**Kick-off: axis motor for six-axis robot arms**

Our client makes drive components on its own lines and supplies a builder of industrial arms. The builder wants one brushless servo motor, with holding brake and absolute encoder, for its heavier joints. Today's bought-in motor arrives late and its encoder can't be changed on site.

**Volume and cost:** 6,000 a year. Works cost at most €420. Tooling may be bought where this volume repays it.

**Performance**
- 2.1 kW: 10 N m continuous at 2,000 rpm, 30 N m peak, 3,000 rpm top speed.
- The existing drive gives 200 V, 9 A continuous and 27 A peak.
- The brake holds 16 N m whenever its 24 V supply (±10%) is lost.
- Position: at least 100,000 counts a turn. Turns are still counted with the supply off, on the cabinet's battery.

**Fixed interfaces**
- Square mounting face of 130 mm, pilot 110 h7, four 9 mm holes on a 145 mm circle, M8 bolts fitted from behind.
- Shaft end 24 h6, reaching 70 mm from the face, with a square shoulder that leaves 65 mm for the pinion, and an M8 centre thread.
- Power plug with M40 x 1.5 coupling and six contacts, arriving from the shaft side. Encoder plug of shell size 10, arriving from above.

**Room and mass**
- At most 300 mm behind the mounting face and 125 mm above the shaft axis. Elsewhere it stays within the flange's outline.
- At most 15 kg.

**Loads and life**
- 980 N radial, 35 mm out from the face, together with 392 N axial.
- Bearings last 15,000 h at 2,000 rpm under both.

**Environment and service**
- IP65, 0 to 40 °C. The joint's gear grease reaches the shaft.
- The encoder can be exchanged without opening the shaft bearings.

---

### What the joint asks

The 130 mm flange fixes the section, so torque has to come from length. Three cases size the motor: 30 N m at 27 A, 980 N on the pinion, and 16 N m held with no current. The 300 mm behind the face must hold winding, brake, rear bearing and encoder in line.

### Choices that set the layout

| Choice | Taken | Alternative | Why it loses |
|---|---|---|---|
| Stator bore | 66 mm, core 100 long | 50 mm | At equal air-gap stress the core grows to 100 × (33/25)² = 174 mm, and the motor to 346 mm |
| | | 76 mm | Winding depth falls from 15.4 to 10.4 mm: five rows of wire, not nine |
| Winding | Coils wound outside, pushed onto open teeth | Needle winding in a closed core | Finished coils stand 0.54 mm apart; no needle for 1.4 mm wire passes |
| Brake | Inside the frame, before the rear bearing | Behind the bearing | Needs a further housing for its 98 mm, and sits beside the encoder |
| Frame | Extrusion | Die casting | 1.5° draft over 192.5 mm costs 5 mm a side |
| Encoder | Own bearings, sprung tether | Disc on the motor shaft, reader on the frame | Heat moves the shaft 11×10⁻⁶ × 210 mm × 70 K = 0.16 mm against a reading gap of 0.25 mm |

From the mounting face, the core lies at 45.5 to 145.5 mm, the brake at 173 to 207, the rear bearing at 210 to 224 and the encoder at 232 to 250.

### Getting 30 N m from 27 A

Twelve teeth face ten poles. Each phase has four coils of 24 turns, estimated at 70 V per 1,000 rpm between lines. That gives √3 × 70 / 104.7 = 1.16 N m/A, or 10.4 N m at 9 A. With 22 turns, 30 N m would take more than 27 A.

The price is voltage: 3 × 70 = 210 V at 3,000 rpm, above the drive's 200 V. Top speed therefore needs field weakening.

Hot copper loss is 3 × 9² × 0.38 Ω = 92 W. It leaves through a yoke shrunk into the finned frame.

The core is a star of teeth inside a separate yoke. Bridges 0.6 mm thick join the teeth at the bore; dovetails lock them to the yoke. A 0.35 mm polyester sheet parts the coils in each slot.

The shrink fit of 0.09 mm vanishes after 0.09 / (112 × 11×10⁻⁶) = 73 K of warming, near 93 °C. Epoxy in twelve flats therefore bonds yoke to frame. Its 9,800 mm² carries 0.055 N/mm² at peak torque.

Twenty magnets sit in two rows, 3° apart against cogging, under a 0.3 mm glass band. The running gap is 33 − 32.33 = 0.67 mm.

### Carrying the pinion

The front bearing's centre is 52 mm from the radial load and 200 mm from the rear bearing, so it carries 980 × (1 + 52/200) = 1,235 N. With 392 N axial, pulling forward on top of the rear bearing's 90 N preload, the equivalent load is about 1,550 N. A 6206 (19.5 kN) lasts (19.5/1.55)³ million turns, or 16,600 h at 2,000 rpm. A 6205 (14 kN) would reach about 7,000 h.

A shoulder and circlip hold the inner ring, and a screwed retainer clamps the outer, so this bearing takes thrust both ways. The rear 6204 slides in its bore under 90 N from a wave washer. It carries 255 N and lasts far longer.

At the 24 mm shoulder, bending is 980 × 30 / 1,357 = 22 N/mm² before notch effect. The front circlip's groove governs: 980 × 44 / 2,297 = 19, times 5 for the notch; with peak torque that makes 100 N/mm², about half what turned C45 endures.

Peak torque puts 30 / 0.0665 = 450 N on the circle of the four M5 flange screws. At 5 kN preload each and friction 0.15 they hold 3,000 N. The frame's notched corners leave 5 mm beside the mounting bolts' heads.

### Holding without current

Nine springs of 100 N clamp a disc on two faces at 33 mm mean radius. At friction 0.4 that is 2 × 900 × 0.033 × 0.4 = 24 N m; 16 N m remains at 0.27.

The gap is what three lengths leave: 12.0 − 6.0 − 5.8 = 0.2 mm. Their tolerances allow 0.15 to 0.25. Pulling 900 N across 0.2 mm takes about 290 ampere-turns in the air, 360 at 0.25 mm. The coil gives an estimated 450 when hot at 21.6 V; the rest feeds the iron.

### Reading position through heat

The encoder shaft seats in a 1:10 taper under one M4 screw. A spring-steel tether stops its body turning but lets it follow the shaft axially. The optical disc gives 17 bits, 131,072 counts. A small magnet serves to count turns on battery; the sensor that reads it isn't in the model yet. An M10 jack screw draws the encoder off, leaving the motor bearings alone.

### Materials and processes at 6,000 a year

| Pieces | Material | Process and what it asks |
|---|---|---|
| Frame | 6063-T6 | Extruded, bored; constant section with screw ports |
| Flange, bracket, cover, power box | A380 | Die-cast, then machined; draft, 0.6 mm stock on most machined faces |
| Rotor, star and yoke sheets | M400-50A | One progressive die; each blank nests in the next |
| Bobbins | PBT-GF30 | Injection moulded; 0.5° draft |
| Coils | Copper | Wound on the bobbins |
| Connection board; encoder board | FR4 | Etched |
| Shaft | C45 | Turned, keyways milled, seal track hardened, seats ground |
| Balance rings, encoder shaft | Stainless 303 | Turned |
| Encoder body | 6061-T6 | Turned, drilled |
| Retainer, bearing cap | DC01 | Stamped, zinc plated |
| Brake body | S235 | Turned, milled, drilled |
| Armature, brake plate | S235 | Blanked, ground flat |
| Brake hub | Sintered steel | Pressed with teeth and keyway |
| Friction disc | Fibre-filled phenolic (bakelite) | Hot pressed, linings faced |
| Brake springs; spacers | Spring steel; 11SMnPb30 | Coiled; turned |
| Tether | Stainless 301 | Stamped |
| Gaskets; grommet | Nitrile | Die-cut; moulded |
| Separators, labels | PET | Die-cut |

The cost aim decides the lamination layout: rotor, star and yoke come from one strip and one die. Bought parts include magnets, banding tape, brake coil, bearings, seals, receptacles, encoder optics and fasteners.

### Leads and sealing

Three phase leads and two brake leads rise through a 20 mm window into the power box. The earth lead ends on a bare pad of the frame. The leads loop in the box, so the receptacle pulls out far enough to unplug. Its thread clears the frame by 5.5 mm for the coupling nut.

O-rings seal both frame ends. Four gaskets, squeezed from 1 to 0.8 mm, seal box, cover and receptacles. An FKM lip seal runs on the 28 mm track at up to 4.4 m/s.

### Assembly and service

1. Push the coils onto the star, slide on the yoke, add separators and connection board, varnish, then shrink on the frame.
2. Build the rotor with front bearing and flange. Guide it in with the shaft held true against the magnets' pull.
3. Slide on the bench-built brake with 24 V applied, so its disc finds the hub's teeth.
4. Fit rear bearing, bracket, lip seal and encoder, then cover, power box and receptacle.

For encoder service, remove the cover, the plug and the two M3 screws in the tether's feet. Loosen the centre screw and turn the jack screw against it. A new encoder must be aligned with the winding.

### Check against the brief

- **10 N m at 2,000 rpm:** 10.4 N m at 9 A by estimate, before drag and iron loss; heat run to be tested.
- **30 N m at 27 A:** to be tested; 31 N m before saturation, no current in reserve. A field calculation must come first; if either torque falls short, the core must grow into the 28 mm still free, by about 20 mm at most, since each millimetre adds some 70 g and 1.4 kg is left.
- **3,000 rpm:** to be tested; needs field weakening, with reduced torque. The client must say whether the existing drive can do it.
- **Brake, 16 N m:** 24 N m by calculation; to be tested with worn and contaminated linings. At friction 0.17 it holds only 10 N m, and the arm could drop. Before release, the cabinet must therefore get a routine that pushes 16 N m against the closed brake once a shift, with the arm's weight off the joint, and refuses to run if the brake slips beyond its play of 0.8° + 0.5°. The model does not yet include this routine.
- **Brake release at 24 V ±10%:** to be tested, hot and at 21.6 V.
- **Counts:** met, 131,072 against 100,000. Battery turn counting: open until the encoder board has its sensor, then to be tested.
- **Mounting face, shaft end, plugs:** sizes met: 130 mm square, pilot 110, four 9 mm holes on 145; shaft 24 × 70 mm, 65 to the shoulder, M8; M40 × 1.5 with six contacts facing forward, size 10 facing up. The h7 and h6 fits must still be entered as tolerances.
- **Room:** met, 272 of 300 mm behind the face and 110 of 125 mm above the axis; elsewhere at most 63.3 mm up, down or sideways from the axis, against the flange's 65 mm.
- **Mass:** met, 13.6 of 15 kg.
- **Bearing life:** fatigue life met, 16,600 h calculated for 15,000 h asked, with the axial load in its worse direction; the grease's life in the warm motor is to be tested.
- **IP65, grease, 0 to 40 °C:** to be tested.
- **Encoder exchange:** met; six other screws keep the bearing cap on.
- **€420:** not costed; a works costing is due before release. The shared lamination die, extrusion, die castings and standard bearings serve it.

Weak spots: the winding has no temperature sensor and relies on the drive's overload calculation. The heat run must prove that this protects it, or a thermistor must be added. The encoder board is expected near 90 °C, hence 125 °C parts. Tooth play lets the braked shaft turn about 0.8°; above half the brake's torque, 12 N m at friction 0.4 but 8 N m at 0.27, the play of the armature on its spacers can add 0.5°.

design.py (build123d, millimetres) builds the pieces and their assembly, and ends with product, the parts list, where each made piece names the folder of its shop programs. Its other words: bodies: what moves as one, the first standing still; joins: how the copies of a body hold; joints: a tree, each at 0 in the pose drawn; after: joints that move first; stops: copies that meet at the end of a range; springs: their two ends; cables: drawn only; order: each copy with the way it comes from, and how far; show: about six seconds of the product at work; stands: false if it is held, hung or bolted down; mounted: what a wall, door or bench holds; part_of: the larger machine; in_place: wound, tied or threaded where it sits; carries: the load of its use; yearly: how many are made in a year; spec: the ratings, loads, sizes and flows of such a product; drives: what moves each axis; tolerances: datums, sizes and fits that matter, by piece. Part 1 of 3:

FILE: design.py
"""Robot servo motor, 2.1 kW, with holding brake and absolute multi-turn encoder.

Pieces that lie on the motor's axis are built along z, rearward, with y up. A name that ends in _AT is a distance behind the mounting face.
"""

import math

from build123d import *


AXIS_HEIGHT = 65
UPRIGHT = (Align.CENTER, Align.CENTER, Align.MIN)
STOCK = 0.6  # left on die-cast faces that are machined
DRAFT = 1.5  # on outer walls of die castings
CORE_DRAFT = 3  # on ribs, bosses and short inner walls
LEAD_IN = 0.5  # chamfer at seats and spigots
SPIGOT_PLAY = 0.04  # comes off each spigot
BEARING_PRESS = 0.01  # k5 journals
BEARING_BOND = 0.02  # play for the retaining compound at a bonded ring
GASKET_T, GASKET_GAP = 1, 0.8  # nitrile sheet, and what is left of it under the screws
CLEAR = {2.5: 2.9, 3: 3.4, 4: 4.5, 5: 5.5}  # clearance holes
PITCH = {2.5: 0.45, 3: 0.5, 4: 0.7, 5: 0.8, 8: 1.25, 10: 1.5}  # ISO metric coarse

# Front flange: 130 servo mounting face, pilot 110 h7, four holes of 9 on a circle of 145
FLANGE_W, FLANGE_T, FLANGE_CORNER, STEP_BLEND = 130, 12, 6, 2
PILOT_D, PILOT_H = 110, 4
MOUNT_PCD, MOUNT_HOLE = 145, 9
RECESS_R, RECESS_FLOOR, SEAL_BOSS_R = 50.5, 3, 24.5
DISH_R, DISH_FLOOR, BEARING_BOSS_R = 51, 7.5, 35.5
RIB_W, RIB_TOP, RIB_COUNT = 3.5, 17, 8
FACE_POCKET_R, FACE_POCKET_W, FACE_POCKET_DEPTH, FACE_BOSS_R = 56.5, 124, 8.5, 7.2  # cored into the mounting face
DIMPLE_D, DIMPLE_PCD = 5.5, 164
SPIGOT_L = 6
O_CORD, O_GROOVE_W, O_GROOVE_DEPTH, O_GROOVE_FROM, O_LEAD_IN = 2, 2.7, 1.6, 1.5, 0.6
HEAD_BORE, HEAD_BORE_DEPTH = 9.5, 8.8  # for the frame screws
SEAL_D, SEAL_OD, SEAL_W, SEAL_FLOOR = 28, 40, 7, 3.5  # DIN 3760 lip seal
THROAT_D, CLIP_ROOM_D, CLIP_ROOM_AT = 34, 50, 5
FRONT_BEARING, FRONT_BEARING_AT = (30, 62, 16), 9  # 6206
RETAINER_AT = FRONT_BEARING_AT + FRONT_BEARING[2]
RETAINER_NIP = 0.2  # the outer ring stands proud of its boss, by 0.08 at its least width, so that the retainer clamps it
BOSS_TOP_AT = RETAINER_AT - RETAINER_NIP
RETAINER_OD, RETAINER_ID, RETAINER_T, RETAINER_PCD, RETAINER_BOSS_D = 88, 54, 2, 77, 9

# Frame
FRAME_AT, FRAME_L = 14.5, 192.5
FRAME_W, TUBE_D, ARM_W, NOTCH_R = 122, 120, 79, 3
FIN_T, FIN_PITCH, FINS = 2, 7.3, 4  # fins in each of the four groups
LAND_W, LAND_ACROSS = 20, 121
GROOVE_X, GROOVE_W, GROOVE_DEPTH = 29.5, 4, 2.5
PORT_X, PORT_Y, PORT_D, PORT_THREAD = 35, 56.5, 4.2, 17  # screw ports, tapped M5 at both ends
EXTRUDED_BORE, FRONT_BORE = 108.5, 110
WINDOW_AT, WINDOW_D = 180, 20
EARTH_X, EARTH_AT, EARTH_PAD_D, EARTH_PAD_DEPTH = 16, 174.5, 9, 0.3  # spot-faced and left bare of paint
PLATE_AT, PLATE_L, PLATE_W, LABEL_T = 66.5, 55, 39, 0.1  # rating plate

# Rear bracket
BRACKET_AT = FRAME_AT + FRAME_L
BRACKET_T, SEAT_TOP, SEAT_ACROSS = 6.5, 16, 100
SEAT_PAD_W, SEAT_PAD_TOP = 46, 52
WASHER_D, WASHER_T = 9, 1  # ISO 7092, under the rear frame screws
REGISTER_D, REGISTER_TOP = 79.3, 19  # centres the cover and carries the bearing cap
POCKET_R, POCKET_FLOOR, HUB_R, BOSS_D, SPIGOT_BORE_R = 47.5, 13, 28, 8, 51.8
REAR_BEARING = (20, 47, 14)  # 6204; it floats against the wave washer in a through bore, so that the bracket slides off it
CREEP_CORD, CREEP_GROOVE_W, CREEP_GROOVE_DEPTH = 1.5, 2, 1.3  # an O-ring keeps its outer ring from creeping
WAVE_OD, WAVE_ID, WAVE_T, WAVE_H = 46.6, 39.2, 0.6, 2.2  # 3.9 high when free
CAP_AT = BRACKET_AT + REGISTER_TOP
REAR_BEARING_AT = CAP_AT - WAVE_H - REAR_BEARING[2]
CREEP_RING_AT = REAR_BEARING_AT + REAR_BEARING[2] / 2
CAP_OD, CAP_ID, CAP_T, CAP_PCD = 76, 24, 2, 64

# Encoder cover and its receptacle
COVER_AT = BRACKET_AT + SEAT_TOP + GASKET_GAP
COVER_L, COVER_D, COVER_EDGE_R, COVER_DRAFT = 48.5, 86, 2, 1
PAD_W, PAD_TOP = 47.5, 54
COVER_RIM_D, COVER_RIM_T, LUG_R, LOBE_R = 90, 4.5, 4.8, 4
COVER_PCD, LUG_ANGLE, LOBE_ANGLE = 93, 35, 57
COVER_BORE, COVER_WALL, CHANNEL_W, CHANNEL_TOP = 80, 3, 39.5, 47.8
SIGNAL_AT, SIGNAL_W, SIGNAL_T, SIGNAL_HOLES = 250, 25.4, 2, 18.3  # shell size 10 square flange
SIGNAL_SHELL_D, SIGNAL_SHELL_H = 14, 6.5
SIGNAL_BARREL_D, SIGNAL_BARREL_L, SIGNAL_PIN_R = 12, 7, 3

# Power box and its receptacle
BOX_AT, BOX_L, BOX_W, BOX_H, BOX_FOOT_T, BOX_DRAFT = 144.5, 60.5, 48.5, 48.5, 5.5, 1
BOX_SHOULDER, BOX_BACK, BOX_EDGE_R = 44.5, 58, 1.2  # where the three slopes begin and end
BOX_SCREW_X, BOX_SCREW_Y, RELIEF_W, BOX_CORNER_R = (17.3, 56), 19, 9.6, 2.2
BOX_WALL, BOX_FRONT_WALL, BOX_CORNER_WALL = 2.8, 5.5, 5.6
POWER_UP, POWER_W, POWER_T, POWER_HOLES = 24.7, 46, 2.3, 37
POWER_THREAD, POWER_PITCH, POWER_L = 40, 1.5, 24.5
POWER_BARREL_D, POWER_BARREL_L, POWER_CRIMP_L = 32, 9.5, 5
INSERT_D, INSERT_FACE, INSERT_STEP, INSERT_KEY_W, INSERT_PLAY = 28, 8, 1, 2, 0.1  # carries the six contacts and plugs into the shell from behind
CONTACTS = {"U": (-7.5, 3), "V": (7.5, 3), "W": (0, 0), "earth": (0, 9.5), "brake +": (5.5, -7.5), "brake -": (-5.5, -7.5)}
STICKER_W, STICKER_H, STICKER_UP = 6, 21, 8

# Stator: a star of twelve teeth, joined at the bore by thin bridges that close the slots. Each coil is wound on a bobbin and pushed onto its tooth from outside,
# and the yoke then slides over the teeth's dovetails. Four coils of 24 turns in series make a phase: 70 V at 1000 rpm, 10.5 N m at 9 A, 30 N m at 27 A
CORE_AT, LAMINATION_T, LAMINATIONS = 45.5, 0.5, 200
CORE_L = LAMINATION_T * LAMINATIONS
STATOR_D, STATOR_BORE, SHRINK = 112, 66, 0.09
GLUE_FLAT = 0.15  # a flat behind each tooth holds the epoxy that bonds the yoke to the frame at every temperature; the flats also clock the core in its fixture
TEETH, TOOTH_W, TIP_R, YOKE_R = 12, 9.2, 34.3, 49.7
BRIDGE_W, BRIDGE_T, TOOTH_CORNER, YOKE_CORNER = 3, 0.6, 0.3, 0.8
DOVETAIL_NECK, DOVETAIL_ANGLE, DOVETAIL_H, DOVETAIL_PLAY = 4.6, 15, 1.8, 0.05
FIRST_TOOTH = 56  # brings the ends of coils 2 and 3 under the lead window
WIRE_D, ENAMEL, WIRE_PITCH, LAYER_RISE = 1.4, 0.035, 1.5, 1.6  # IEC 60317 grade 2 winding wire, wound turn against turn
LAYERS = (range(0, 9), range(8, 0, -1), range(2, 9))  # the rows that each layer fills, in winding order
BOBBIN_PLAY, BOBBIN_DRAFT, BOBBIN_RIB, BOBBIN_BLEND, SADDLE_R = 0.05, 0.5, 1, 0.3, 5.65
CHEEK_T, CHEEK_FRONT, CHEEK_REAR, CHEEK_WIDTHS = 0.92, 11.5, 20.5, (17.8, 25.5)  # how far the cheeks stand out at each end of the core; inner and outer width
SEPARATOR_T, SEPARATOR_W, SEPARATOR_L = 0.35, 17.6, 131  # parts the two coils of each slot, from bridge to yoke and past both end turns
LINK_BOARD_AT = CORE_AT + CORE_L + CHEEK_REAR
LINK_BOARD_OD, LINK_BOARD_ID, LINK_BOARD_T = 109, 63, 2
COIL_HOLE, COIL_TAIL = 1.7, 1.2
LEAD_R, LEAD_HOLE, LEAD_ANGLES = 51.5, 2.1, {"U": 81.5, "W": 90, "V": 98.5}

# Rotor: ten poles in two rows of arcs, set apart against cogging
ROTOR_D, ROTOR_SEAT_D, ROTOR_PLAY = 57, 32, 0.08
ROTOR_HOLE, ROTOR_HOLE_PCD = 5, 44
TAB_W, TAB_DEPTH = 6, 2.5
POLES, MAGNET_T, MAGNET_ARC, MAGNET_SKEW, BOND = 10, 3.5, 32, 3, 0.03
POLE_RIB_W, POLE_RIB_H, POLE_RIB_CORNER, MAGNET_EDGE = 1.9, 0.8, 0.25, 0.4  # the ribs place the magnets; the rear half of the stack is turned over, which gives the skew
BAND_T = 0.3
RING_D, RING_T = 63, 5

# Shaft: 24 h6 plain end, 70 out from the mounting face, with a square shoulder for the pinion
SHAFT_D, SHAFT_OUT = 24, 70
SHOULDER_AT, TRACK_AT, JOURNAL_AT, COLLAR_D, SHAFT_END_AT = -5, -3.5, 4.8, 38, 227
CENTRE_THREAD, CENTRE_DEPTH, CENTRE_DRILLED, CENTRE_D = 8, 19, 25, 12.2  # DIN 332-2 tapped centre
FRONT_CLIP, HUB_CLIP = (28.6, 1.5, 5, 3.5), (23.9, 1.2, 4.4, 3)  # DIN 471: groove, thick, lug, wide
KEY_W, KEY_H, KEY_L, KEY_EDGE, KEY_DEPTH, KEY_PRESS = 8, 7, 20, 0.3, 4, 0.03  # DIN 6885 A
TAPER_D, TAPER_L, TAPER_DEPTH, TAPER_THREAD_L = 9.25, 9, 11, 9  # 1:10 encoder taper

# Brake: a unit that is built and tried on the bench. Nine springs of 100 N on two faces at a mean radius of 33 hold its rated 16 N m down to a friction of 0.27.
# Hot and at 21.6 V, the coil releases it until the gap has worn to 0.27
BRAKE_D, BRAKE_BORE, BRAKE_BODY_L, BRAKE_GAP, BRAKE_PLAY = 98, 36, 18, 0.2, 0.1
COIL_ID, COIL_OD, COIL_DEPTH = 52, 76, 12
BRAKE_PCD, BRAKE_SCREW_ANGLE, BRAKE_SCREWS, BRAKE_SPRINGS = 86, 15, 3, 9
SPRING_D, SPRING_WIRE, SPRING_COILS, SPRING_FREE, SPRING_POCKET, SPRING_DEPTH = 7, 1.3, 6, 18.9, 8, 14.8
ARMATURE_T, ARMATURE_BORE, BRAKE_PLATE_T, BRAKE_PLATE_BORE, SPACER_D = 5.8, 36, 3.8, 50, 8
DISC_D, DISC_T, LINING_ID, DISC_RELIEF, DISC_LEAD_IN = 76.5, 6, 56, 0.5, 1
HUB_BORE, HUB_L, HUB_MODULE, HUB_TEETH, HUB_GAP, HUB_EDGE = 25, 24, 2, 22, 1, 0.8
FLANK_PLAY, TIP_PLAY, SPACER_PLAY = 0.15, 0.25, 0.4
BRAKE_BODY_AT = BRACKET_AT - BRAKE_BODY_L
ARMATURE_AT = BRAKE_BODY_AT - BRAKE_GAP - ARMATURE_T
DISC_AT = ARMATURE_AT - DISC_T
BRAKE_PLATE_AT = DISC_AT - BRAKE_PLATE_T
HUB_AT = ARMATURE_AT - HUB_GAP - HUB_L
BRAKE_LEAD_Z, LEAD_SLOT_W, LEAD_SLOT_DEPTH = 8, 4, 10
BRAKE_RIBS, BRAKE_BOSS_D, CORED_DEPTH = 6, 10, 8.5  # in the rear bracket

# Encoder
ENCODER_AT, ENCODER_D, ENCODER_L, ENCODER_ROOM_D = 232, 56, 18, 43
ENCODER_BEARING, ENCODER_LAND, ENCODER_LAND_D = (12, 21, 5), 1, 18  # 6801; the thin rings are bonded under the wave washer's preload
ENCODER_WAVE = (20.6, 17.4, 0.2, 1)  # outside, bore, thick, high as fitted; 1.8 high when free
BOARD_T, DOWEL_D, DOWEL_L, DOWEL_PROUD, DOWEL_PLAY = 1.6, 2, 6, 2, 0.05
ENCODER_FLOOR = 2 * ENCODER_BEARING[2] + ENCODER_WAVE[3] + ENCODER_LAND
ENCODER_PCD, BOARD_HOLE, BOARD_BORE = 49.5, 2.7, 10.5
DISC_HUB_D, DISC_PILOT_D, CODE_DISC_Z, CODE_DISC_D, CODE_DISC_T, TRACK_R = 24, 14, 15, 40, 1, 16.5
DISC_PLAY, GRATING_GAP = 0.2, 0.25  # the disc is tapped true to its reference track while its glue is wet
COUNT_MAGNET_D, COUNT_MAGNET_T = 19, 1.2
JACK_THREAD, JACK_THREAD_L = 10, 6  # an M10 screw, turned against the loosened centre screw, draws the encoder off its taper
CENTRE_SCREW_Z, CENTRE_SCREW_BORE = 7, JACK_THREAD - PITCH[JACK_THREAD]
LAMP_Z, LAMP_POCKET, LAMP_HOLE, LAMP_LEAD_HOLE, LAMP_PAD_HOLE = 6, 4, 3.1, 4.2, 0.7
TETHER_T, TETHER_W, TETHER_FOOT_W, TETHER_L, TETHER_BORE = 0.2, 24, 12, 73, 16
TETHER_SCREW_X, TETHER_STEP_X, TETHER_BEND_R = 13.5, 27.4, 0.8
TETHER_BOSS_R, TETHER_RELIEF = 16.5, 1  # the legs flex both ways as the frame grows
HEADER_Y, HEADER_PINS, HEADER_PITCH, HEADER_H, PLUG_H = 13, 6, 2, 6, 8


def polar(radius, angle):
    return radius * math.cos(math.radians(angle)), radius * math.sin(math.radians(angle))


def circle_of(pcd, count, start=0):
    return [polar(pcd / 2, start + 360 * k / count) for k in range(count)]


def corners(x, y):
    return [(x, y), (-x, y), (-x, -y), (x, -y)]


def mirrored(half):
    return [*half, *[(p[0], -p[1], *p[2:]) for p in half[::-1] if abs(p[1]) > 1e-6]]


def slope(length, angle):
    return length * math.tan(math.radians(angle))


PORTS = corners(PORT_X, PORT_Y)
MOUNT_HOLES = circle_of(MOUNT_PCD, 4, 45)
COVER_SCREWS = corners(*polar(COVER_PCD / 2, LUG_ANGLE))
RETAINER_SCREWS = circle_of(RETAINER_PCD, 4, 45)
CAP_SCREWS = circle_of(CAP_PCD, 4)
BRAKE_POSTS = circle_of(BRAKE_PCD, BRAKE_SCREWS, BRAKE_SCREW_ANGLE)
BRAKE_MOUNTS = circle_of(CAP_PCD, 4, 45)
SPRING_SEATS = [p for p in circle_of(BRAKE_PCD, BRAKE_SPRINGS + BRAKE_SCREWS, BRAKE_SCREW_ANGLE) if min(math.dist(p, post) for post in BRAKE_POSTS) > SPRING_POCKET]
BOARD_SCREWS = circle_of(ENCODER_PCD, 3, 90)
BOARD_DOWELS = circle_of(ENCODER_PCD, 2)
TETHER_SCREWS = [(TETHER_SCREW_X, 0), (-TETHER_SCREW_X, 0)]
BOX_SCREWS = [(x, y) for x in BOX_SCREW_X for y in (BOX_SCREW_Y, -BOX_SCREW_Y)]


def half_section(*points):
    """A closed outline of (radius, z) points, to be revolved about z; a third number rounds that corner."""
    with BuildSketch(Plane.XZ) as section:
        Polygon(*[p[:2] for p in points], align=None)
        for p in points:
            if len(p) == 3:
                fillet(section.vertices().sort_by_distance((p[0], p[1], 0))[0], p[2])
    return section.sketch


def tapped_section(d, thread, drilled):
    """A blind tapped hole below z = 0: the thread at its major diameter, then the tap drill with its point."""
    core = (d - PITCH[d]) / 2
    return half_section((0, 0), (d / 2, 0), (d / 2, -thread), (core, -thread), (core, -drilled), (0, -drilled - slope(core, 20)))


def tapped_hole(d, thread, drilled):
    with BuildPart() as hole:
        revolve(tapped_section(d, thread, drilled), Axis.Z)
    return hole.part


def spigot_outline(bore, root, way):
    """A spigot with its O-ring groove, from the tip to the root; way is the direction in which it points."""
    r, tip = (bore - SPIGOT_PLAY) / 2, root + way * SPIGOT_L
    floor, near, far = bore / 2 - O_GROOVE_DEPTH, root + way * O_GROOVE_FROM, root + way * (O_GROOVE_FROM + O_GROOVE_W)
    return [(r - LEAD_IN, tip), (r, tip - way * LEAD_IN), (r, far), (floor, far), (floor, near), (r, near), (r, root)]


# ---------------------------------------------------------------- housing

FRONT_SEAT_R = (FRONT_BEARING[1] + BEARING_BOND) / 2
FLANGE_BORES = [(FRONT_SEAT_R + LEAD_IN, BOSS_TOP_AT), (FRONT_SEAT_R, BOSS_TOP_AT - LEAD_IN), (FRONT_SEAT_R, FRONT_BEARING_AT),
                (CLIP_ROOM_D / 2, FRONT_BEARING_AT), (CLIP_ROOM_D / 2, CLIP_ROOM_AT), (THROAT_D / 2, CLIP_ROOM_AT), (THROAT_D / 2, SEAL_FLOOR)]
FLANGE_SEAL_SEAT = [(SEAL_OD / 2 + 0.3, -PILOT_H), (SEAL_OD / 2, 1 - PILOT_H), (SEAL_OD / 2, SEAL_FLOOR), (THROAT_D / 2, SEAL_FLOOR)]
FLANGE_PILOT = [(PILOT_D / 2 - LEAD_IN, -PILOT_H), (PILOT_D / 2, LEAD_IN - PILOT_H), (PILOT_D / 2, 0)]
FLANGE_SPIGOT = spigot_outline(FRONT_BORE, FRAME_AT, 1)
RETAINER_THREAD = (11, 13)  # tapped, drilled


def face_pocket():
    mount, rib = MOUNT_HOLES[0][0], RIB_W / math.sqrt(2)
    with BuildPart() as pocket:
        with BuildSketch(Plane.XY.offset(-STOCK)) as plan:
            Polygon(*mirrored([(rib, 0), (mount + rib, mount), (FACE_POCKET_W / 2, mount)])[::-1], align=None)
            Circle(FACE_POCKET_R, mode=Mode.SUBTRACT)
            with Locations(*MOUNT_HOLES):
                Circle(FACE_BOSS_R, mode=Mode.SUBTRACT)
            fillet(plan.vertices(), 1.2)
        extrude(amount=FACE_POCKET_DEPTH + STOCK)
        draft(pocket.faces().sort_by(Axis.Z)[1:-1], Plane.XY.offset(-STOCK), CORE_DRAFT)
        fillet(pocket.edges().group_by(Axis.Z)[-1], 0.6)
    return pocket.part


def flange_cores():
    """What the die's front half forms in the mounting face: a pocket along each side, a dimple in each corner, and pins for the eight holes."""
    pins = [(MOUNT_HOLES, MOUNT_HOLE, FLANGE_T), (PORTS, CLEAR[5], FRAME_AT + STOCK), (circle_of(DIMPLE_PCD, 4, 45), DIMPLE_D, FACE_POCKET_DEPTH)]
    with BuildPart() as cores:
        pocket = face_pocket()
        with PolarLocations(0, 4):
            add(pocket)
        for places, d, depth in pins:
            with Locations(*[(x, y, -STOCK) for x, y in places]):
                Cone(d / 2 - 0.2, d / 2 - 0.2 - slope(depth, CORE_DRAFT), depth + STOCK, align=UPRIGHT)
    return cores.part


def corner_step():
    """Each corner steps down to take a mounting bolt's head, and blends into the pad that carries the frame."""
    with BuildPart() as step:
        with BuildSketch(Plane.XY.offset(FRAME_AT + STOCK)) as plan:
            with Locations((ARM_W / 2, ARM_W / 2)):
                Rectangle(ARM_W / 2, ARM_W / 2, align=Align.MIN)
            Circle(TUBE_D / 2, mode=Mode.SUBTRACT)
            fillet(plan.vertices(), NOTCH_R)
        extrude(amount=FLANGE_T - FRAME_AT - STOCK, taper=CORE_DRAFT)
        fillet(step.edges().group_by(Axis.Z)[0], STEP_BLEND)
    return step.part


def front_flange_casting():
    front, pad, tip, top = -PILOT_H - STOCK, FRAME_AT + STOCK, FRAME_AT + SPIGOT_L + STOCK, BOSS_TOP_AT + STOCK
    pilot, spigot, bearing = PILOT_D / 2 + STOCK, FRONT_BORE / 2 + STOCK, FRONT_BEARING[1] / 2 - STOCK
    with BuildPart() as casting:
        with BuildSketch(Plane.XY.offset(-STOCK)) as square:
            Rectangle(FLANGE_W, FLANGE_W)
            chamfer(square.vertices(), FLANGE_CORNER)
        extrude(amount=pad + STOCK, taper=DRAFT)
        step = corner_step()
        with PolarLocations(0, len(MOUNT_HOLES)):
            add(step, mode=Mode.SUBTRACT)
        revolve(half_section((0, front), (pilot, front), (pilot + 0.2, -STOCK), (spigot + 0.25, pad), (spigot, tip), (0, tip)), Axis.Z)
        revolve(half_section((SEAL_BOSS_R, front), (SEAL_BOSS_R + 0.5, RECESS_FLOOR, 1.5), (RECESS_R - 0.5, RECESS_FLOOR, 1.5), (RECESS_R, front)), Axis.Z, mode=Mode.SUBTRACT)
        revolve(half_section((0, DISH_FLOOR), (DISH_R - 0.8, DISH_FLOOR, 1.5), (DISH_R, tip), (0, tip)), Axis.Z, mode=Mode.SUBTRACT)
        with BuildSketch(Plane.XY.offset(DISH_FLOOR)):  # bearing boss, with four bosses for the retainer's screws
            Circle(BEARING_BOSS_R + 0.5)
            with Locations(*RETAINER_SCREWS):
                Circle(RETAINER_BOSS_D / 2)
        extrude(amount=top - DISH_FLOOR, taper=DRAFT)
        with BuildSketch(Plane.XY.offset(DISH_FLOOR)):
            with PolarLocations((BEARING_BOSS_R + DISH_R) / 2, RIB_COUNT):
                Rectangle(DISH_R - BEARING_BOSS_R + 3, RIB_W)
        extrude(amount=RIB_TOP - DISH_FLOOR, taper=CORE_DRAFT)
        revolve(half_section((0, front), (SEAL_OD / 2 - 0.4, front), (SEAL_OD / 2 - 0.8, SEAL_FLOOR - STOCK), (THROAT_D / 2 - 0.8, SEAL_FLOOR - STOCK),
                             (THROAT_D / 2 - STOCK, CLIP_ROOM_AT + STOCK), (CLIP_ROOM_D / 2 - 0.8, CLIP_ROOM_AT + STOCK), (CLIP_ROOM_D / 2 - 0.5, FRONT_BEARING_AT + STOCK),
                             (bearing - 0.4, FRONT_BEARING_AT + STOCK), (bearing + 0.3, top), (0, top)), Axis.Z, mode=Mode.SUBTRACT)
        add(flange_cores(), mode=Mode.SUBTRACT)
    return casting.part


def make_front_flange():
    tip = FRAME_AT + SPIGOT_L
    with BuildPart() as flange:
        add(front_flange_casting())
        revolve(half_section((0, -10), (FLANGE_W, -10), (FLANGE_W, 0), *FLANGE_PILOT[::-1], *FLANGE_SEAL_SEAT, (0, SEAL_FLOOR)), Axis.Z, mode=Mode.SUBTRACT)
        revolve(half_section((0, 30), (FLANGE_W, 30), (FLANGE_W, FRAME_AT), *FLANGE_SPIGOT[::-1], (DISH_R - 2, tip), (DISH_R - 2, BOSS_TOP_AT), *FLANGE_BORES, (0, SEAL_FLOOR)),
                Axis.Z, mode=Mode.SUBTRACT)
        with Locations(*MOUNT_HOLES):
            Hole(MOUNT_HOLE / 2)
        with Locations(*[Pos(x, y) * Rot(180, 0, 0) for x, y in PORTS]):
            CounterBoreHole(CLEAR[5] / 2, HEAD_BORE / 2, HEAD_BORE_DEPTH)
        with Locations(*[(x, y, BOSS_TOP_AT) for x, y in RETAINER_SCREWS]):
            add(tapped_hole(4, *RETAINER_THREAD), mode=Mode.SUBTRACT)
    return flange.part


def frame_section():
    """The extruded section: a tube with flat top and bottom arms, four groups of fins and four screw ports."""
    with BuildSketch() as section:
        Circle(TUBE_D / 2)
        Rectangle(ARM_W, FRAME_W)
        Rectangle(LAND_ACROSS, LAND_W)
        with Locations(*[(0, side * ((ARM_W - FIN_T) / 2 - k * FIN_PITCH)) for side in (1, -1) for k in range(FINS)]):
            Rectangle(FRAME_W, FIN_T)
        with Locations(*corners(GROOVE_X, FRAME_W / 2)):
            Rectangle(GROOVE_W, 2 * GROOVE_DEPTH, mode=Mode.SUBTRACT)
        notches = [v for v in section.vertices() if min(abs(v.X), abs(v.Y)) > ARM_W / 2 - 0.01 and math.hypot(v.X, v.Y) < TUBE_D / 2 + 0.01]
        others = [v for v in section.vertices() if v not in notches]
        fillet(others, 0.5)
        fillet([section.vertices().sort_by_distance(tuple(v))[0] for v in notches], NOTCH_R)
        Circle(EXTRUDED_BORE / 2, mode=Mode.SUBTRACT)
        with Locations(*PORTS):
            Circle(PORT_D / 2, mode=Mode.SUBTRACT)
    return section.sketch


FRAME_BORES = [(STATOR_D / 2 + O_LEAD_IN, FRAME_L), (STATOR_D / 2, FRAME_L - 2 * O_LEAD_IN), (STATOR_D / 2, CORE_AT - FRAME_AT), (FRONT_BORE / 2, CORE_AT - FRAME_AT),
               (FRONT_BORE / 2, 2 * O_LEAD_IN), (FRONT_BORE / 2 + O_LEAD_IN, 0)]
FRAME_TOP_HOLES = {WINDOW_D: [(0, WINDOW_AT - FRAME_AT)], 4: [(EARTH_X, EARTH_AT - FRAME_AT)]}
FRAME_BOX_HOLES = [(y, FRAME_W / 2, BOX_AT + x - FRAME_AT) for x, y in BOX_SCREWS]
SEALED_THREAD = {3: (5.7, 6.5), 2.5: (3.9, 4.6)}  # tapped, drilled; blind, so that no screw leads past a gasket


def make_frame():
    with BuildPart() as frame:
        extrude(frame_section(), amount=FRAME_L)
        revolve(half_section((0, FRAME_L), *FRAME_BORES, (0, 0)), Axis.Z, mode=Mode.SUBTRACT)
        with Locations(*[(x, y, z) for x, y in PORTS for z in (0, FRAME_L)]):
            Cylinder(5 / 2, 2 * PORT_THREAD, mode=Mode.SUBTRACT)  # M5
        with BuildSketch(Plane.XZ.offset(-FRAME_W / 2)):  # lead window, M4 for the earth
            for d, places in FRAME_TOP_HOLES.items():
                with Locations(*places):
                    Circle(d / 2)
        extrude(amount=FRAME_W / 4, mode=Mode.SUBTRACT)
        with BuildSketch(Plane.XZ.offset(-FRAME_W / 2)):  # bare pad for the earth lug
            with Locations(*FRAME_TOP_HOLES[4]):
                Circle(EARTH_PAD_D / 2)
        extrude(amount=EARTH_PAD_DEPTH, mode=Mode.SUBTRACT)
        with Locations(*[Pos(p) * Rot(-90, 0, 0) for p in FRAME_BOX_HOLES]):
            add(tapped_hole(3, *SEALED_THREAD[3]), mode=Mode.SUBTRACT)
    return frame.part


BRACKET_SPIGOT = spigot_outline(STATOR_D, 0, -1)
REAR_SEAT_R = REAR_BEARING[1] / 2
BRACKET_BORES = [(BRAKE_D / 2 + LEAD_IN, -SPIGOT_L), (BRAKE_D / 2, LEAD_IN - SPIGOT_L), (BRAKE_D / 2, 0), (REAR_SEAT_R + 2 * LEAD_IN, 0), (REAR_SEAT_R, 2 * LEAD_IN)]
BRACKET_SEAT = [(REAR_SEAT_R, REGISTER_TOP - LEAD_IN), (REAR_SEAT_R + LEAD_IN, REGISTER_TOP)]
CREEP_GROOVE = (REAR_BEARING[1] + 2 * CREEP_GROOVE_DEPTH, CREEP_RING_AT - BRACKET_AT - CREEP_GROOVE_W / 2, CREEP_RING_AT - BRACKET_AT + CREEP_GROOVE_W / 2)
BRACKET_REGISTER = [(REGISTER_D / 2 - LEAD_IN, REGISTER_TOP), (REGISTER_D / 2, REGISTER_TOP - LEAD_IN), (REGISTER_D / 2, SEAT_TOP)]
SMALL_THREAD = (8, 9.5)  # tapped, drilled


def rear_bracket_casting():
    tip, seat, top = -SPIGOT_L - STOCK, SEAT_TOP + STOCK, REGISTER_TOP + STOCK
    spigot, bearing, register = STATOR_D / 2 + STOCK, REAR_BEARING[1] / 2 - STOCK, REGISTER_D / 2 + STOCK
    with BuildPart() as casting:
        with BuildSketch(Plane.XY.offset(-STOCK)) as plate:  # follows the frame's outline
            Circle(TUBE_D / 2)
            Rectangle(ARM_W, FRAME_W)
            Rectangle(FRAME_W, ARM_W)
            fillet(plate.vertices(), NOTCH_R)
        extrude(amount=BRACKET_T + STOCK, taper=DRAFT)
        with BuildSketch(Plane.XY.offset(BRACKET_T)):  # encoder seat
            RegularPolygon(SEAT_ACROSS / 2 + 0.3, 8, major_radius=False, rotation=22.5)
            Rectangle(SEAT_PAD_W + 0.5, SEAT_PAD_TOP + 0.3, align=(Align.CENTER, Align.MIN))
        extrude(amount=seat - BRACKET_T, taper=DRAFT)
        revolve(half_section((0, seat), (register + 0.15, seat), (register, top), (0, top)), Axis.Z)
        revolve(half_section((SPIGOT_BORE_R + 0.4, tip), (spigot - 0.1, tip), (spigot + 0.15, -STOCK), (SPIGOT_BORE_R, -STOCK)), Axis.Z)
        with BuildSketch(Plane.XY):  # ribs that centre the brake
            with PolarLocations(BRAKE_D / 2 - 1, BRAKE_RIBS, 0):
                Rectangle(6, RIB_W + 1, align=(Align.MIN, Align.CENTER))
        extrude(amount=tip, taper=CORE_DRAFT)
        revolve(half_section((HUB_R, -STOCK), (HUB_R + 0.7, POCKET_FLOOR, 1), (POCKET_R - 0.7, POCKET_FLOOR, 1), (POCKET_R, -STOCK)), Axis.Z, mode=Mode.SUBTRACT)
        with BuildSketch(Plane.XY.offset(POCKET_FLOOR + 1)):  # a boss for each screw
            with PolarLocations(CAP_PCD / 2 - 2.5, len(BRAKE_MOUNTS), 45):
                SlotCenterToCenter(4, BRAKE_BOSS_D)
            with PolarLocations(CAP_PCD / 2 - 2.5, len(CAP_SCREWS)):
                SlotCenterToCenter(4, BOSS_D + 0.6)
            with Locations(*corners(*polar(COVER_PCD / 2 - 0.8, LUG_ANGLE))):
                Circle(BOSS_D / 2 + 0.3)
        extrude(amount=-POCKET_FLOOR - 1 - STOCK, taper=CORE_DRAFT)
        with Locations(*[Pos(x, y, z) * Rot(turn, 0, 0) for x, y in BRAKE_MOUNTS for z, turn in ((-STOCK, 0), (top, 180))]):  # cored from both sides, then drilled through
            Cone(CLEAR[4] / 2 - 0.2, CLEAR[4] / 2 - 0.2 - slope(CORED_DEPTH, DRAFT), CORED_DEPTH, align=UPRIGHT, mode=Mode.SUBTRACT)
        revolve(half_section((0, -STOCK), (bearing - 0.4, -STOCK), (bearing + 0.3, top), (0, top)), Axis.Z, mode=Mode.SUBTRACT)
    return casting.part


def make_rear_bracket():
    with BuildPart() as bracket:
        add(rear_bracket_casting())
        revolve(half_section((0, -10), (FRAME_W, -10), (FRAME_W, 0), *BRACKET_SPIGOT[::-1], *BRACKET_BORES, *BRACKET_SEAT, *BRACKET_REGISTER, (FRAME_W, SEAT_TOP), (FRAME_W, 25), (0, 25)),
                Axis.Z, mode=Mode.SUBTRACT)
        with Locations(*PORTS):
            Hole(CLEAR[5] / 2)
        with Locations(*BRAKE_MOUNTS):
            Hole(CLEAR[4] / 2)
        with Locations((0, 0, CREEP_GROOVE[1])):
            Cylinder(CREEP_GROOVE[0] / 2, CREEP_GROOVE_W, align=UPRIGHT, mode=Mode.SUBTRACT)
        with Locations(*[(x, y, SEAT_TOP) for x, y in COVER_SCREWS], *[(x, y, REGISTER_TOP) for x, y in CAP_SCREWS]):
            add(tapped_hole(3, *SMALL_THREAD), mode=Mode.SUBTRACT)
    return bracket.part


def cover_rim(pad_w, pad_top):
    with BuildSketch() as rim:
        Circle(COVER_RIM_D / 2)
        RectangleRounded(2 * (COVER_SCREWS[0][0] + LUG_R), 2 * (COVER_SCREWS[0][1] + LUG_R), LUG_R)
        with Locations(*corners(*polar(COVER_PCD / 2, LOBE_ANGLE))):
            Circle(LOBE_R)
        Rectangle(pad_w, pad_top, align=(Align.CENTER, Align.MIN))
    return rim.sketch


def cover_room():
    with BuildSketch() as room:
        Circle(COVER_BORE / 2)
        Rectangle(CHANNEL_W, CHANNEL_TOP, align=(Align.CENTER, Align.MIN))
        fillet(room.vertices(), 2.5)
    return room.sketch


PAD_CAST_TOP = PAD_TOP + slope(COVER_L, COVER_DRAFT) + 0.4


def encoder_cover_casting():
    parting = Plane.XY.offset(-STOCK)
    with BuildPart() as casting:
        with BuildSketch(parting):
            Circle(COVER_D / 2)
            Rectangle(PAD_W, PAD_CAST_TOP, align=(Align.CENTER, Align.MIN))
        extrude(amount=COVER_L + STOCK, taper=COVER_DRAFT)
        fillet(casting.edges().group_by(Axis.Z)[-1].sort_by(Axis.Y)[:-3], COVER_EDGE_R)
        extrude(parting * cover_rim(CHANNEL_W, CHANNEL_TOP), amount=COVER_RIM_T + STOCK, taper=DRAFT)
        extrude(parting * cover_room(), amount=COVER_L - COVER_WALL + STOCK, taper=COVER_DRAFT + 0.3, mode=Mode.SUBTRACT)
        fillet(casting.faces().filter_by(Axis.Z).sort_by(Axis.Z)[-2].edges(), 1)
    return casting.part


PAD_HOLES = [(x, PAD_TOP, SIGNAL_AT - COVER_AT + z) for x, z in corners(SIGNAL_HOLES / 2, SIGNAL_HOLES / 2)]


def make_encoder_cover():
    with BuildPart() as cover:
        add(encoder_cover_casting())
        split(bisect_by=Plane.XY, keep=Keep.TOP)  # the rim and the pad are faced
        split(bisect_by=Plane.XZ.offset(-PAD_TOP), keep=Keep.TOP)
        with Locations(*COVER_SCREWS):
            Hole(CLEAR[3] / 2)
        with BuildSketch(Plane.XZ.offset(-PAD_TOP)):
            with Locations((0, SIGNAL_AT - COVER_AT)):
                Circle(SIGNAL_BARREL_D / 2 + 0.25)
        extrude(amount=PAD_TOP - COVER_BORE / 2, mode=Mode.SUBTRACT)
        with Locations(*[Pos(p) * Rot(-90, 0, 0) for p in PAD_HOLES]):
            add(tapped_hole(2.5, *SEALED_THREAD[2.5]), mode=Mode.SUBTRACT)
    return cover.part


BOX_FRONT_STOCK = slope(BOX_H, BOX_DRAFT) + 0.4
BOX_SLANT = BOX_BACK - BOX_SHOULDER
BOX_SIDE = BOX_W / 2 - slope(BOX_FOOT_T + STOCK, BOX_DRAFT)  # at the top of the foot


def box_room(wall):
    """The plan of the room in the power box, which passes between the two screw reliefs."""
    half, shoulder, back = BOX_W / 2 - wall, BOX_SHOULDER - slope(wall, 22.5), BOX_BACK - wall
    relief = RELIEF_W / 2 - slope(BOX_H, BOX_DRAFT) + wall
    with BuildSketch() as room:
        Polygon((BOX_FRONT_WALL - 0.4, -half), (shoulder, -half), (back, back - shoulder - half), (back, half + shoulder - back), (shoulder, half), (BOX_FRONT_WALL - 0.4, half), align=None)
        with Locations(*[(BOX_SCREW_X[0], side * (BOX_SCREW_Y + 5)) for side in (1, -1)]):
            SlotCenterToCenter(10, 2 * relief, rotation=90, mode=Mode.SUBTRACT)
        with GridLocations(0, 2 * half, 1, 2):  # the front corners are filled, for the receptacle's screws
            Rectangle(2 * BOX_SCREW_X[0], 2 * BOX_CORNER_WALL, mode=Mode.SUBTRACT)
    return room.sketch


def power_box_room():
    with BuildPart() as room:
        extrude(Plane.XY.offset(-STOCK) * box_room(BOX_WALL), amount=BOX_H - BOX_WALL + STOCK, taper=BOX_DRAFT)
        with BuildSketch(Plane.XZ):  # under the slope of the roof
            start = BOX_SHOULDER - BOX_WALL * math.sqrt(2)
            Polygon((start, BOX_H), (start + 25, BOX_H - 25), (start + 25, BOX_H), align=None)
        extrude(amount=BOX_W, both=True, mode=Mode.SUBTRACT)
        fillet([edge for edge in room.edges() if edge.center().Z > 0], 1)
    return room.part


def power_box_casting():
    front, rise = BOX_W / 2 - BOX_SIDE - BOX_FRONT_STOCK, slope(BOX_H - BOX_FOOT_T, BOX_DRAFT)
    with BuildPart() as casting:
        with BuildSketch(Plane.XY.offset(BOX_FOOT_T)) as plan:  # with reliefs for the two front screws, down to the foot
            Polygon(*mirrored([(front, -BOX_SIDE), (BOX_SHOULDER, -BOX_SIDE), (BOX_BACK, BOX_SLANT - BOX_SIDE)]), align=None)
            with Locations(*[(BOX_SCREW_X[0], way * (BOX_SCREW_Y + 5)) for way in (1, -1)]):
                SlotCenterToCenter(10, RELIEF_W - 2 * rise, rotation=90, mode=Mode.SUBTRACT)
            fillet([v for v in plan.vertices() if v.X > 0 and (abs(v.Y) > BOX_SIDE - 0.01 or v.X > BOX_SHOULDER)], BOX_CORNER_R)
        extrude(amount=BOX_H, taper=BOX_DRAFT)
        with BuildSketch(Plane.XZ) as side:  # the roof and its slope
            Polygon((-BOX_L, 0), (BOX_L, 0), (BOX_L, BOX_H + BOX_SHOULDER - BOX_L), (BOX_SHOULDER, BOX_H), (-BOX_L, BOX_H), align=None)
            fillet(side.vertices().group_by(Axis.Y)[-1].sort_by(Axis.X)[-1], BOX_CORNER_R)
        extrude(amount=BOX_W, both=True, mode=Mode.INTERSECT)
        roof = casting.faces().filter_by(lambda face: face.normal_at().Z > 0.5)
        rim = [edge for edge in roof.edges() if edge.center().X > 0 and sum(edge in face.edges() for face in roof) == 1]
        fillet(rim, BOX_EDGE_R)
        with BuildSketch(Plane.XY.offset(-STOCK)):  # foot
            with Locations((-BOX_FRONT_STOCK, 0)):
                Rectangle(BOX_L + BOX_FRONT_STOCK, BOX_W, align=(Align.MIN, Align.CENTER))
        extrude(amount=BOX_FOOT_T + STOCK, taper=BOX_DRAFT)
        add(power_box_room(), mode=Mode.SUBTRACT)
    return casting.part


BOX_FRONT_HOLES = [(0, y, POWER_UP + z) for y, z in corners(POWER_HOLES / 2, POWER_HOLES / 2)]


def make_power_box():
    with BuildPart() as box:
        add(power_box_casting())
        split(bisect_by=Plane.XY, keep=Keep.TOP)  # the foot and the front are faced
        split(bisect_by=Plane.YZ, keep=Keep.TOP)
        with Locations(*BOX_SCREWS):
            Hole(CLEAR[3] / 2)
        with BuildSketch(Plane.YZ):
            with Locations((0, POWER_UP)):
                Circle(POWER_BARREL_D / 2 + 0.25)
        extrude(amount=POWER_BARREL_L, mode=Mode.SUBTRACT)
        with Locations(*[Pos(p) * Rot(0, -90, 0) for p in BOX_FRONT_HOLES]):
            add(tapped_hole(3, *SEALED_THREAD[3]), mode=Mode.SUBTRACT)
    return box.part


def make_box_gasket():
    with BuildPart() as gasket:
        with BuildSketch():
            RectangleRounded(BOX_L + 0.5, BOX_W + 1, 2, align=(Align.MIN, Align.CENTER))
            add(box_room(BOX_WALL + 0.8), mode=Mode.SUBTRACT)
            with Locations(*BOX_SCREWS):
                Circle(CLEAR[3] / 2, mode=Mode.SUBTRACT)
        extrude(amount=GASKET_T)
    return gasket.part


def make_cover_gasket():
    with BuildPart() as gasket:
        with BuildSketch():
            add(cover_rim(SEAT_PAD_W, SEAT_PAD_TOP))
            add(cover_room(), mode=Mode.SUBTRACT)
            with Locations(*COVER_SCREWS):
                Circle(CLEAR[3] / 2, mode=Mode.SUBTRACT)
        extrude(amount=GASKET_T)
    return gasket.part


def receptacle_gasket(width, bore, holes, hole):
    with BuildPart() as gasket:
        with BuildSketch():
            RectangleRounded(width, width, (width - holes) / 2)
            Circle(bore / 2, mode=Mode.SUBTRACT)
            with GridLocations(holes, holes, 2, 2):
                Circle(hole / 2, mode=Mode.SUBTRACT)
        extrude(amount=GASKET_T)
    return gasket.part


def make_power_gasket():
    return receptacle_gasket(POWER_W + 1.5, POWER_BARREL_D + 0.5, POWER_HOLES, CLEAR[3])


def make_signal_gasket():
    return receptacle_gasket(SIGNAL_W + 2.2, SIGNAL_BARREL_D + 0.5, SIGNAL_HOLES, 3)


def insert_body(play):
    r, step = (INSERT_D + play) / 2, INSERT_FACE - INSERT_STEP
    with BuildPart() as body:
        revolve(half_section((0, -POWER_BARREL_L), (r, -POWER_BARREL_L), (r, step), (r - INSERT_STEP, step), (r - INSERT_STEP, INSERT_FACE), (0, INSERT_FACE)), Axis.Z)
        with Locations((0, r, -POWER_BARREL_L)):
            Box(INSERT_KEY_W + play, INSERT_KEY_W, POWER_BARREL_L + step, align=UPRIGHT)  # key
    return body.part


def make_power_receptacle():
    r = POWER_THREAD / 2
    crests = [point for k in range(11) for point in ((r - 0.6, 6 + k * POWER_PITCH), (r, 6 + (k + 0.35) * POWER_PITCH), (r, 6 + (k + 0.65) * POWER_PITCH))]
    with BuildPart() as receptacle:
        with BuildSketch():
            RectangleRounded(POWER_W, POWER_W, 3)
            with GridLocations(POWER_HOLES, POWER_HOLES, 2, 2):
                Circle(CLEAR[3] / 2, mode=Mode.SUBTRACT)
        extrude(amount=POWER_T)
        revolve(half_section((0, -POWER_BARREL_L), (POWER_BARREL_D / 2, -POWER_BARREL_L), (POWER_BARREL_D / 2, 1), (r, 1), (r, 5.5), *crests, (r - 0.6, POWER_L - 2), (r - 0.6, POWER_L - 0.8),
                             (r - 1.5, POWER_L), (r - 3, POWER_L), (r - 3, INSERT_FACE), (0, INSERT_FACE)), Axis.Z)
        add(insert_body(INSERT_PLAY), mode=Mode.SUBTRACT)
        with Locations((0, 3 - r, INSERT_FACE)):
            Box(3, 3, 14, align=UPRIGHT)  # key
    return receptacle.part


def make_power_insert():
    with BuildPart() as insert:
        add(insert_body(0))
        for name, (x, y) in CONTACTS.items():
            pin = 0.8 if name.startswith("brake") else 1.6
            with Locations((x, y, INSERT_FACE)):
                Cylinder(pin, 12, align=UPRIGHT)
            with Locations((x, y, -POWER_BARREL_L)):
                Cylinder(pin + 0.4, POWER_CRIMP_L, align=(Align.CENTER, Align.CENTER, Align.MAX))  # crimp barrel
    return insert.part


SIGNAL_PINS = circle_of(2 * SIGNAL_PIN_R, HEADER_PINS)


def make_signal_receptacle():
    r, top = SIGNAL_SHELL_D / 2, SIGNAL_T + SIGNAL_SHELL_H
    with BuildPart() as receptacle:
        with BuildSketch():
            RectangleRounded(SIGNAL_W, SIGNAL_W, 3)
            with GridLocations(SIGNAL_HOLES, SIGNAL_HOLES, 2, 2):
                Circle(CLEAR[2.5] / 2, mode=Mode.SUBTRACT)
        extrude(amount=SIGNAL_T)
        revolve(half_section((0, -SIGNAL_BARREL_L), (SIGNAL_BARREL_D / 2, -SIGNAL_BARREL_L), (SIGNAL_BARREL_D / 2, 1), (r, 1), (r, top - 0.3), (r - 0.3, top), (r - 1.3, top),
                             (r - 1.3, SIGNAL_T), (0, SIGNAL_T)), Axis.Z)
        with BuildSketch(Plane.XY.offset(SIGNAL_T)):  # seven contacts; the middle one takes the screen and is bonded to the shell
            with Locations((0, 0), *SIGNAL_PINS):
                Circle(0.5)
        extrude(amount=SIGNAL_SHELL_H - 1.5)
        with Locations((0, r - 1.3, SIGNAL_T)):
            Box(1.5, 1.6, SIGNAL_SHELL_H - 1, align=UPRIGHT)  # key
    return receptacle.part


GROMMET_BORE, GROMMET_GRIP, GROMMET_L, GROMMET_BEAD, GROMMET_SQUEEZE = WINDOW_D - 3, 6, 7.3, 0.6, 0.15


def make_grommet():
    r, flange = WINDOW_D / 2 + GROMMET_SQUEEZE, WINDOW_D / 2 + 1.3
    with BuildPart() as grommet:
        revolve(half_section((GROMMET_BORE / 2, -GROMMET_L, 0.6), (r - 0.3, -GROMMET_L), (r + GROMMET_BEAD, -GROMMET_GRIP - 0.3), (r + GROMMET_BEAD, -GROMMET_GRIP), (r, -GROMMET_GRIP),
                             (r, 0), (flange, 0), (flange, 1.5, 0.7), (GROMMET_BORE / 2, 1.5, 1)), Axis.Z)
    return grommet.part


def label(length, width):
    with BuildPart() as blank:
        with BuildSketch():
            RectangleRounded(length, width, 1)
        extrude(amount=LABEL_T)
    return blank.part


def make_rating_plate():
    return label(PLATE_L, PLATE_W)


def make_box_label():
    return label(STICKER_W, STICKER_H)  # ends at the box's corner


# ---------------------------------------------------------------- shaft

def stepped(*steps):
    """The outline of a shaft from (diameter, from, to) steps that fall toward its end, each with a lead-in."""
    points = []
    for d, start, end in steps:
        way = math.copysign(1, end - start)
        points += [(d / 2, start), (d / 2, end - way * LEAD_IN), (d / 2 - LEAD_IN, end)]
    return points


COLLAR_END_AT, FRONT_JOURNAL_D = CORE_AT - RING_T, FRONT_BEARING[0] + BEARING_PRESS

SHAFT_FRONT = [(SHAFT_D / 2 - 1, -SHAFT_OUT), (SHAFT_D / 2, 1 - SHAFT_OUT), (SHAFT_D / 2, SHOULDER_AT), (SEAL_D / 2 - LEAD_IN, SHOULDER_AT), (SEAL_D / 2, TRACK_AT), (SEAL_D / 2, JOURNAL_AT),
               *stepped((FRONT_JOURNAL_D, RETAINER_AT, JOURNAL_AT))[::-1], *stepped((COLLAR_D, COLLAR_END_AT, RETAINER_AT))[::-1]]
REAR_SEATS = [(ROTOR_SEAT_D - ROTOR_PLAY, COLLAR_END_AT, HUB_AT), (HUB_BORE - 0.02, HUB_AT, REAR_BEARING_AT), (REAR_BEARING[0] + BEARING_PRESS, REAR_BEARING_AT, SHAFT_END_AT)]
SHAFT_REAR = stepped(*REAR_SEATS)
SHAFT_TAPER = [(TAPER_D / 2, SHAFT_END_AT), (TAPER_D / 2 - TAPER_DEPTH / 20, SHAFT_END_AT - TAPER_DEPTH)]
CLIP_GROOVES = [(FRONT_CLIP[0], FRONT_BEARING_AT - FRONT_CLIP[1] - 0.1, FRONT_BEARING_AT), (HUB_CLIP[0], HUB_AT + HUB_L, HUB_AT + HUB_L + HUB_CLIP[1] + 0.1)]
KEY_AT = HUB_AT + HUB_L / 2


def make_shaft():
    with BuildPart() as shaft:
        revolve(half_section((0, -SHAFT_OUT), *SHAFT_FRONT, *SHAFT_REAR, *SHAFT_TAPER, (0, SHAFT_END_AT - TAPER_DEPTH)), Axis.Z)
        for d, start, end in CLIP_GROOVES:
            revolve(half_section((d / 2, start), (d / 2 + 2, start), (d / 2 + 2, end), (d / 2, end)), Axis.Z, mode=Mode.SUBTRACT)
        with Locations((0, 0, SHAFT_END_AT - TAPER_DEPTH)):
            add(tapped_hole(4, TAPER_THREAD_L, TAPER_THREAD_L + 3), mode=Mode.SUBTRACT)
        with Locations(Pos(0, 0, -SHAFT_OUT) * Rot(180, 0, 0)):
            add(tapped_hole(CENTRE_THREAD, CENTRE_DEPTH, CENTRE_DRILLED), mode=Mode.SUBTRACT)
        revolve(half_section((0, -SHAFT_OUT), (CENTRE_D / 2, -SHAFT_OUT), (0, slope(CENTRE_D / 2, 60) - SHAFT_OUT)), Axis.Z, mode=Mode.SUBTRACT)
        with BuildSketch(Plane.XZ.offset(TAB_DEPTH - ROTOR_SEAT_D / 2)):  # keyway for the laminations' tabs, open at the rear
            SlotCenterPoint((0, (CORE_AT + HUB_AT + 1) / 2), (0, CORE_AT), TAB_W)
        extrude(amount=-2 * TAB_DEPTH, mode=Mode.SUBTRACT)
        with BuildSketch(Plane.XZ.offset(HUB_BORE / 2 - KEY_DEPTH)):  # keyway for the brake hub, opposite
            with Locations((0, KEY_AT)):
                SlotOverall(KEY_L, KEY_W - KEY_PRESS, rotation=90)
        extrude(amount=KEY_H, mode=Mode.SUBTRACT)
    return shaft.part


# ---------------------------------------------------------------- stator

HALF_PITCH = 180 / TEETH


def from_slot(radial, across):
    """A place in the slot that precedes a tooth, seen from that tooth."""
    a = math.radians(HALF_PITCH)
    return radial * math.cos(a) + across * math.sin(a), across * math.cos(a) - radial * math.sin(a)


def rounded_outline(points):
    """A face from (x, y) points; a third number rounds that corner."""
    with BuildSketch() as outline:
        Polygon(*[p[:2] for p in points], align=None)
        for p in points:
            if len(p) == 3:
                fillet(outline.vertices().sort_by_distance((p[0], p[1], 0))[0], p[2])
    return outline.sketch


SLOT_END = YOKE_R / math.cos(math.radians(HALF_PITCH))
BRIDGE_R = STATOR_BORE / 2 + BRIDGE_T
TIP_HALF_W = slope(TIP_R, HALF_PITCH) - BRIDGE_W / 2 / math.cos(math.radians(HALF_PITCH))
ROTOR_HOLES = circle_of(ROTOR_HOLE_PCD, POLES // 2, -90)


def dovetail(play):
    neck, high = (DOVETAIL_NECK + play) / 2, DOVETAIL_H + play
    return [(YOKE_R, -neck, TOOTH_CORNER), (YOKE_R + high, -neck - slope(high, DOVETAIL_ANGLE), TOOTH_CORNER)]


def make_stator_lamination():
    flank = [(*from_slot(BRIDGE_R, BRIDGE_W / 2), TOOTH_CORNER), *[(x, -y, TOOTH_CORNER) for x, y in ((TIP_R, TIP_HALF_W), (TIP_R, TOOTH_W / 2), (YOKE_R, TOOTH_W / 2))]]
    tooth = rounded_outline(mirrored([(0, 0), from_slot(BRIDGE_R, 0), *flank, *dovetail(0)]))
    with BuildPart() as lamination:
        with BuildSketch():
            with PolarLocations(0, TEETH):
                add(tooth)
            Circle(STATOR_BORE / 2, mode=Mode.SUBTRACT)
        extrude(amount=LAMINATION_T)
    return lamination.part


def make_yoke_lamination():
    r = (STATOR_D + SHRINK) / 2
    seat = rounded_outline(mirrored([(0, 0), from_slot(SLOT_END, 0), *dovetail(DOVETAIL_PLAY)]))
    with BuildPart() as lamination:
        with BuildSketch() as ring:
            Circle(r)
            RegularPolygon(r - GLUE_FLAT, TEETH, major_radius=False, rotation=HALF_PITCH, mode=Mode.INTERSECT)
            with PolarLocations(0, TEETH):
                add(seat, mode=Mode.SUBTRACT)
            fillet([ring.vertices().sort_by_distance((*p, 0))[0] for p in circle_of(2 * SLOT_END, TEETH, HALF_PITCH)], YOKE_CORNER)
        extrude(amount=LAMINATION_T)
    return lamination.part


WINDING_FROM = TIP_R + CHEEK_T
WINDING_TO = WINDING_FROM + len(LAYERS[0]) * WIRE_PITCH
BOBBIN_H = WINDING_TO + CHEEK_T - TIP_R


def bobbin_window():
    """Widest where the tooth enters; a rib at each end places the bobbin along the core."""
    ease = BOBBIN_PLAY + slope(BOBBIN_H, BOBBIN_DRAFT)
    with BuildPart() as window:
        with BuildSketch(Plane.YZ.offset(TIP_R)):
            with Locations((0, CORE_L / 2)):
                SlotCenterToCenter(CORE_L, TOOTH_W + 2 * ease, rotation=90)
                with GridLocations(0, CORE_L + 2 * ease + TOOTH_W, 1, 2):
                    Rectangle(BOBBIN_RIB, TOOTH_W, mode=Mode.SUBTRACT)
        extrude(amount=BOBBIN_H)
        draft(window.faces().sort_by(Axis.X)[1:-1], Plane.YZ.offset(TIP_R), BOBBIN_DRAFT)
    return window.part


def make_bobbin():
    with BuildPart() as bobbin:
        with BuildSketch(Plane.YZ.offset(TIP_R)):
            with Locations((0, CORE_L / 2)):
                SlotCenterToCenter(CORE_L, 2 * SADDLE_R, rotation=90)
        extrude(amount=BOBBIN_H)
        with BuildSketch(Plane.XY.offset(-CHEEK_FRONT)):  # two cheeks, drafted on the side of the wire
            for face, way, wide in zip((WINDING_FROM, WINDING_TO), (-1, 1), CHEEK_WIDTHS):
                Polygon(*mirrored([(face, 0), (face + way * slope(wide / 2, BOBBIN_DRAFT), -wide / 2), (face + way * CHEEK_T, -wide / 2)])[::way], align=None)
        extrude(amount=CHEEK_FRONT + CORE_L + CHEEK_REAR)
        barrel = bobbin.faces().filter_by_position(Axis.X, WINDING_FROM + WIRE_PITCH, WINDING_TO - WIRE_PITCH)
        fillet([edge for edge in barrel.edges() if edge.bounding_box().size.X < WIRE_PITCH], BOBBIN_BLEND)
        add(bobbin_window(), mode=Mode.SUBTRACT)
    return bobbin.part


def make_phase_separator():
    with BuildPart() as separator:
        with BuildSketch():
            RectangleRounded(SEPARATOR_L, SEPARATOR_W, 2)
        extrude(amount=SEPARATOR_T)
    return separator.part


def coil_legs():
    """The straight runs of a coil's wire, in winding order, each from one half turn to the next. The wire moves on a row at the rear, where each layer stands higher."""
    turns = [(layer, row) for layer, rows in enumerate(LAYERS) for row in rows]
    tail = LINK_BOARD_AT + LINK_BOARD_T + COIL_TAIL - CORE_AT
    heights = [tail, *[CORE_L + LAYER_RISE * (a[0] + b[0]) for a, b in zip(turns, turns[1:])], tail]
    legs = []
    for (layer, row), start, end in zip(turns, heights, heights[1:]):
        radial, across = WINDING_FROM + (row + 0.5) * WIRE_PITCH, SADDLE_R + (layer + 0.5) * WIRE_PITCH
        legs += [(Vector(radial, across, start), Vector(radial, across, 0)), (Vector(radial, -across, 0), Vector(radial, -across, end))]
    return legs


def make_coil():
    legs = coil_legs()
    with BuildPart() as coil:
        with BuildLine() as wire:
            for start, end in legs:
                Line(start, end)
            for (start, end), (onward, _) in zip(legs, legs[1:]):
                TangentArc(end, onward, tangent=end - start)
        with BuildSketch(Plane(legs[0][0])):
            Circle(WIRE_D / 2 + ENAMEL)
        sweep(path=wire.wire())
    return coil.part


TOOTH_ANGLES = [FIRST_TOOTH + 2 * HALF_PITCH * k for k in range(TEETH)]
COIL_STARTS = [tuple(coil_legs()[0][0].rotate(Axis.Z, a))[:2] for a in TOOTH_ANGLES]
COIL_ENDS = [tuple(coil_legs()[-1][1].rotate(Axis.Z, a))[:2] for a in TOOTH_ANGLES]
PHASE_PADS = {phase: polar(LEAD_R, a) for phase, a in LEAD_ANGLES.items()}


def make_connection_board():
    with BuildPart() as board:
        with BuildSketch():
            Circle(LINK_BOARD_OD / 2)
            Circle(LINK_BOARD_ID / 2, mode=Mode.SUBTRACT)
            with Locations(*COIL_STARTS, *COIL_ENDS):
                Circle(COIL_HOLE / 2, mode=Mode.SUBTRACT)
            with Locations(*PHASE_PADS.values()):
                Circle(LEAD_HOLE / 2, mode=Mode.SUBTRACT)
        extrude(amount=LINK_BOARD_T)
    return board.part


# ---------------------------------------------------------------- rotor and bearings

def rotor_bore():
    with BuildSketch() as bore:
        Circle(ROTOR_SEAT_D / 2)
        with Locations((0, ROTOR_SEAT_D / 2 - TAB_DEPTH + 0.2)):  # the tab that drives the shaft
            RectangleRounded(TAB_W - ROTOR_PLAY, 2 * TAB_DEPTH, 0.4, align=(Align.CENTER, Align.MIN), mode=Mode.SUBTRACT)
    return bore.sketch
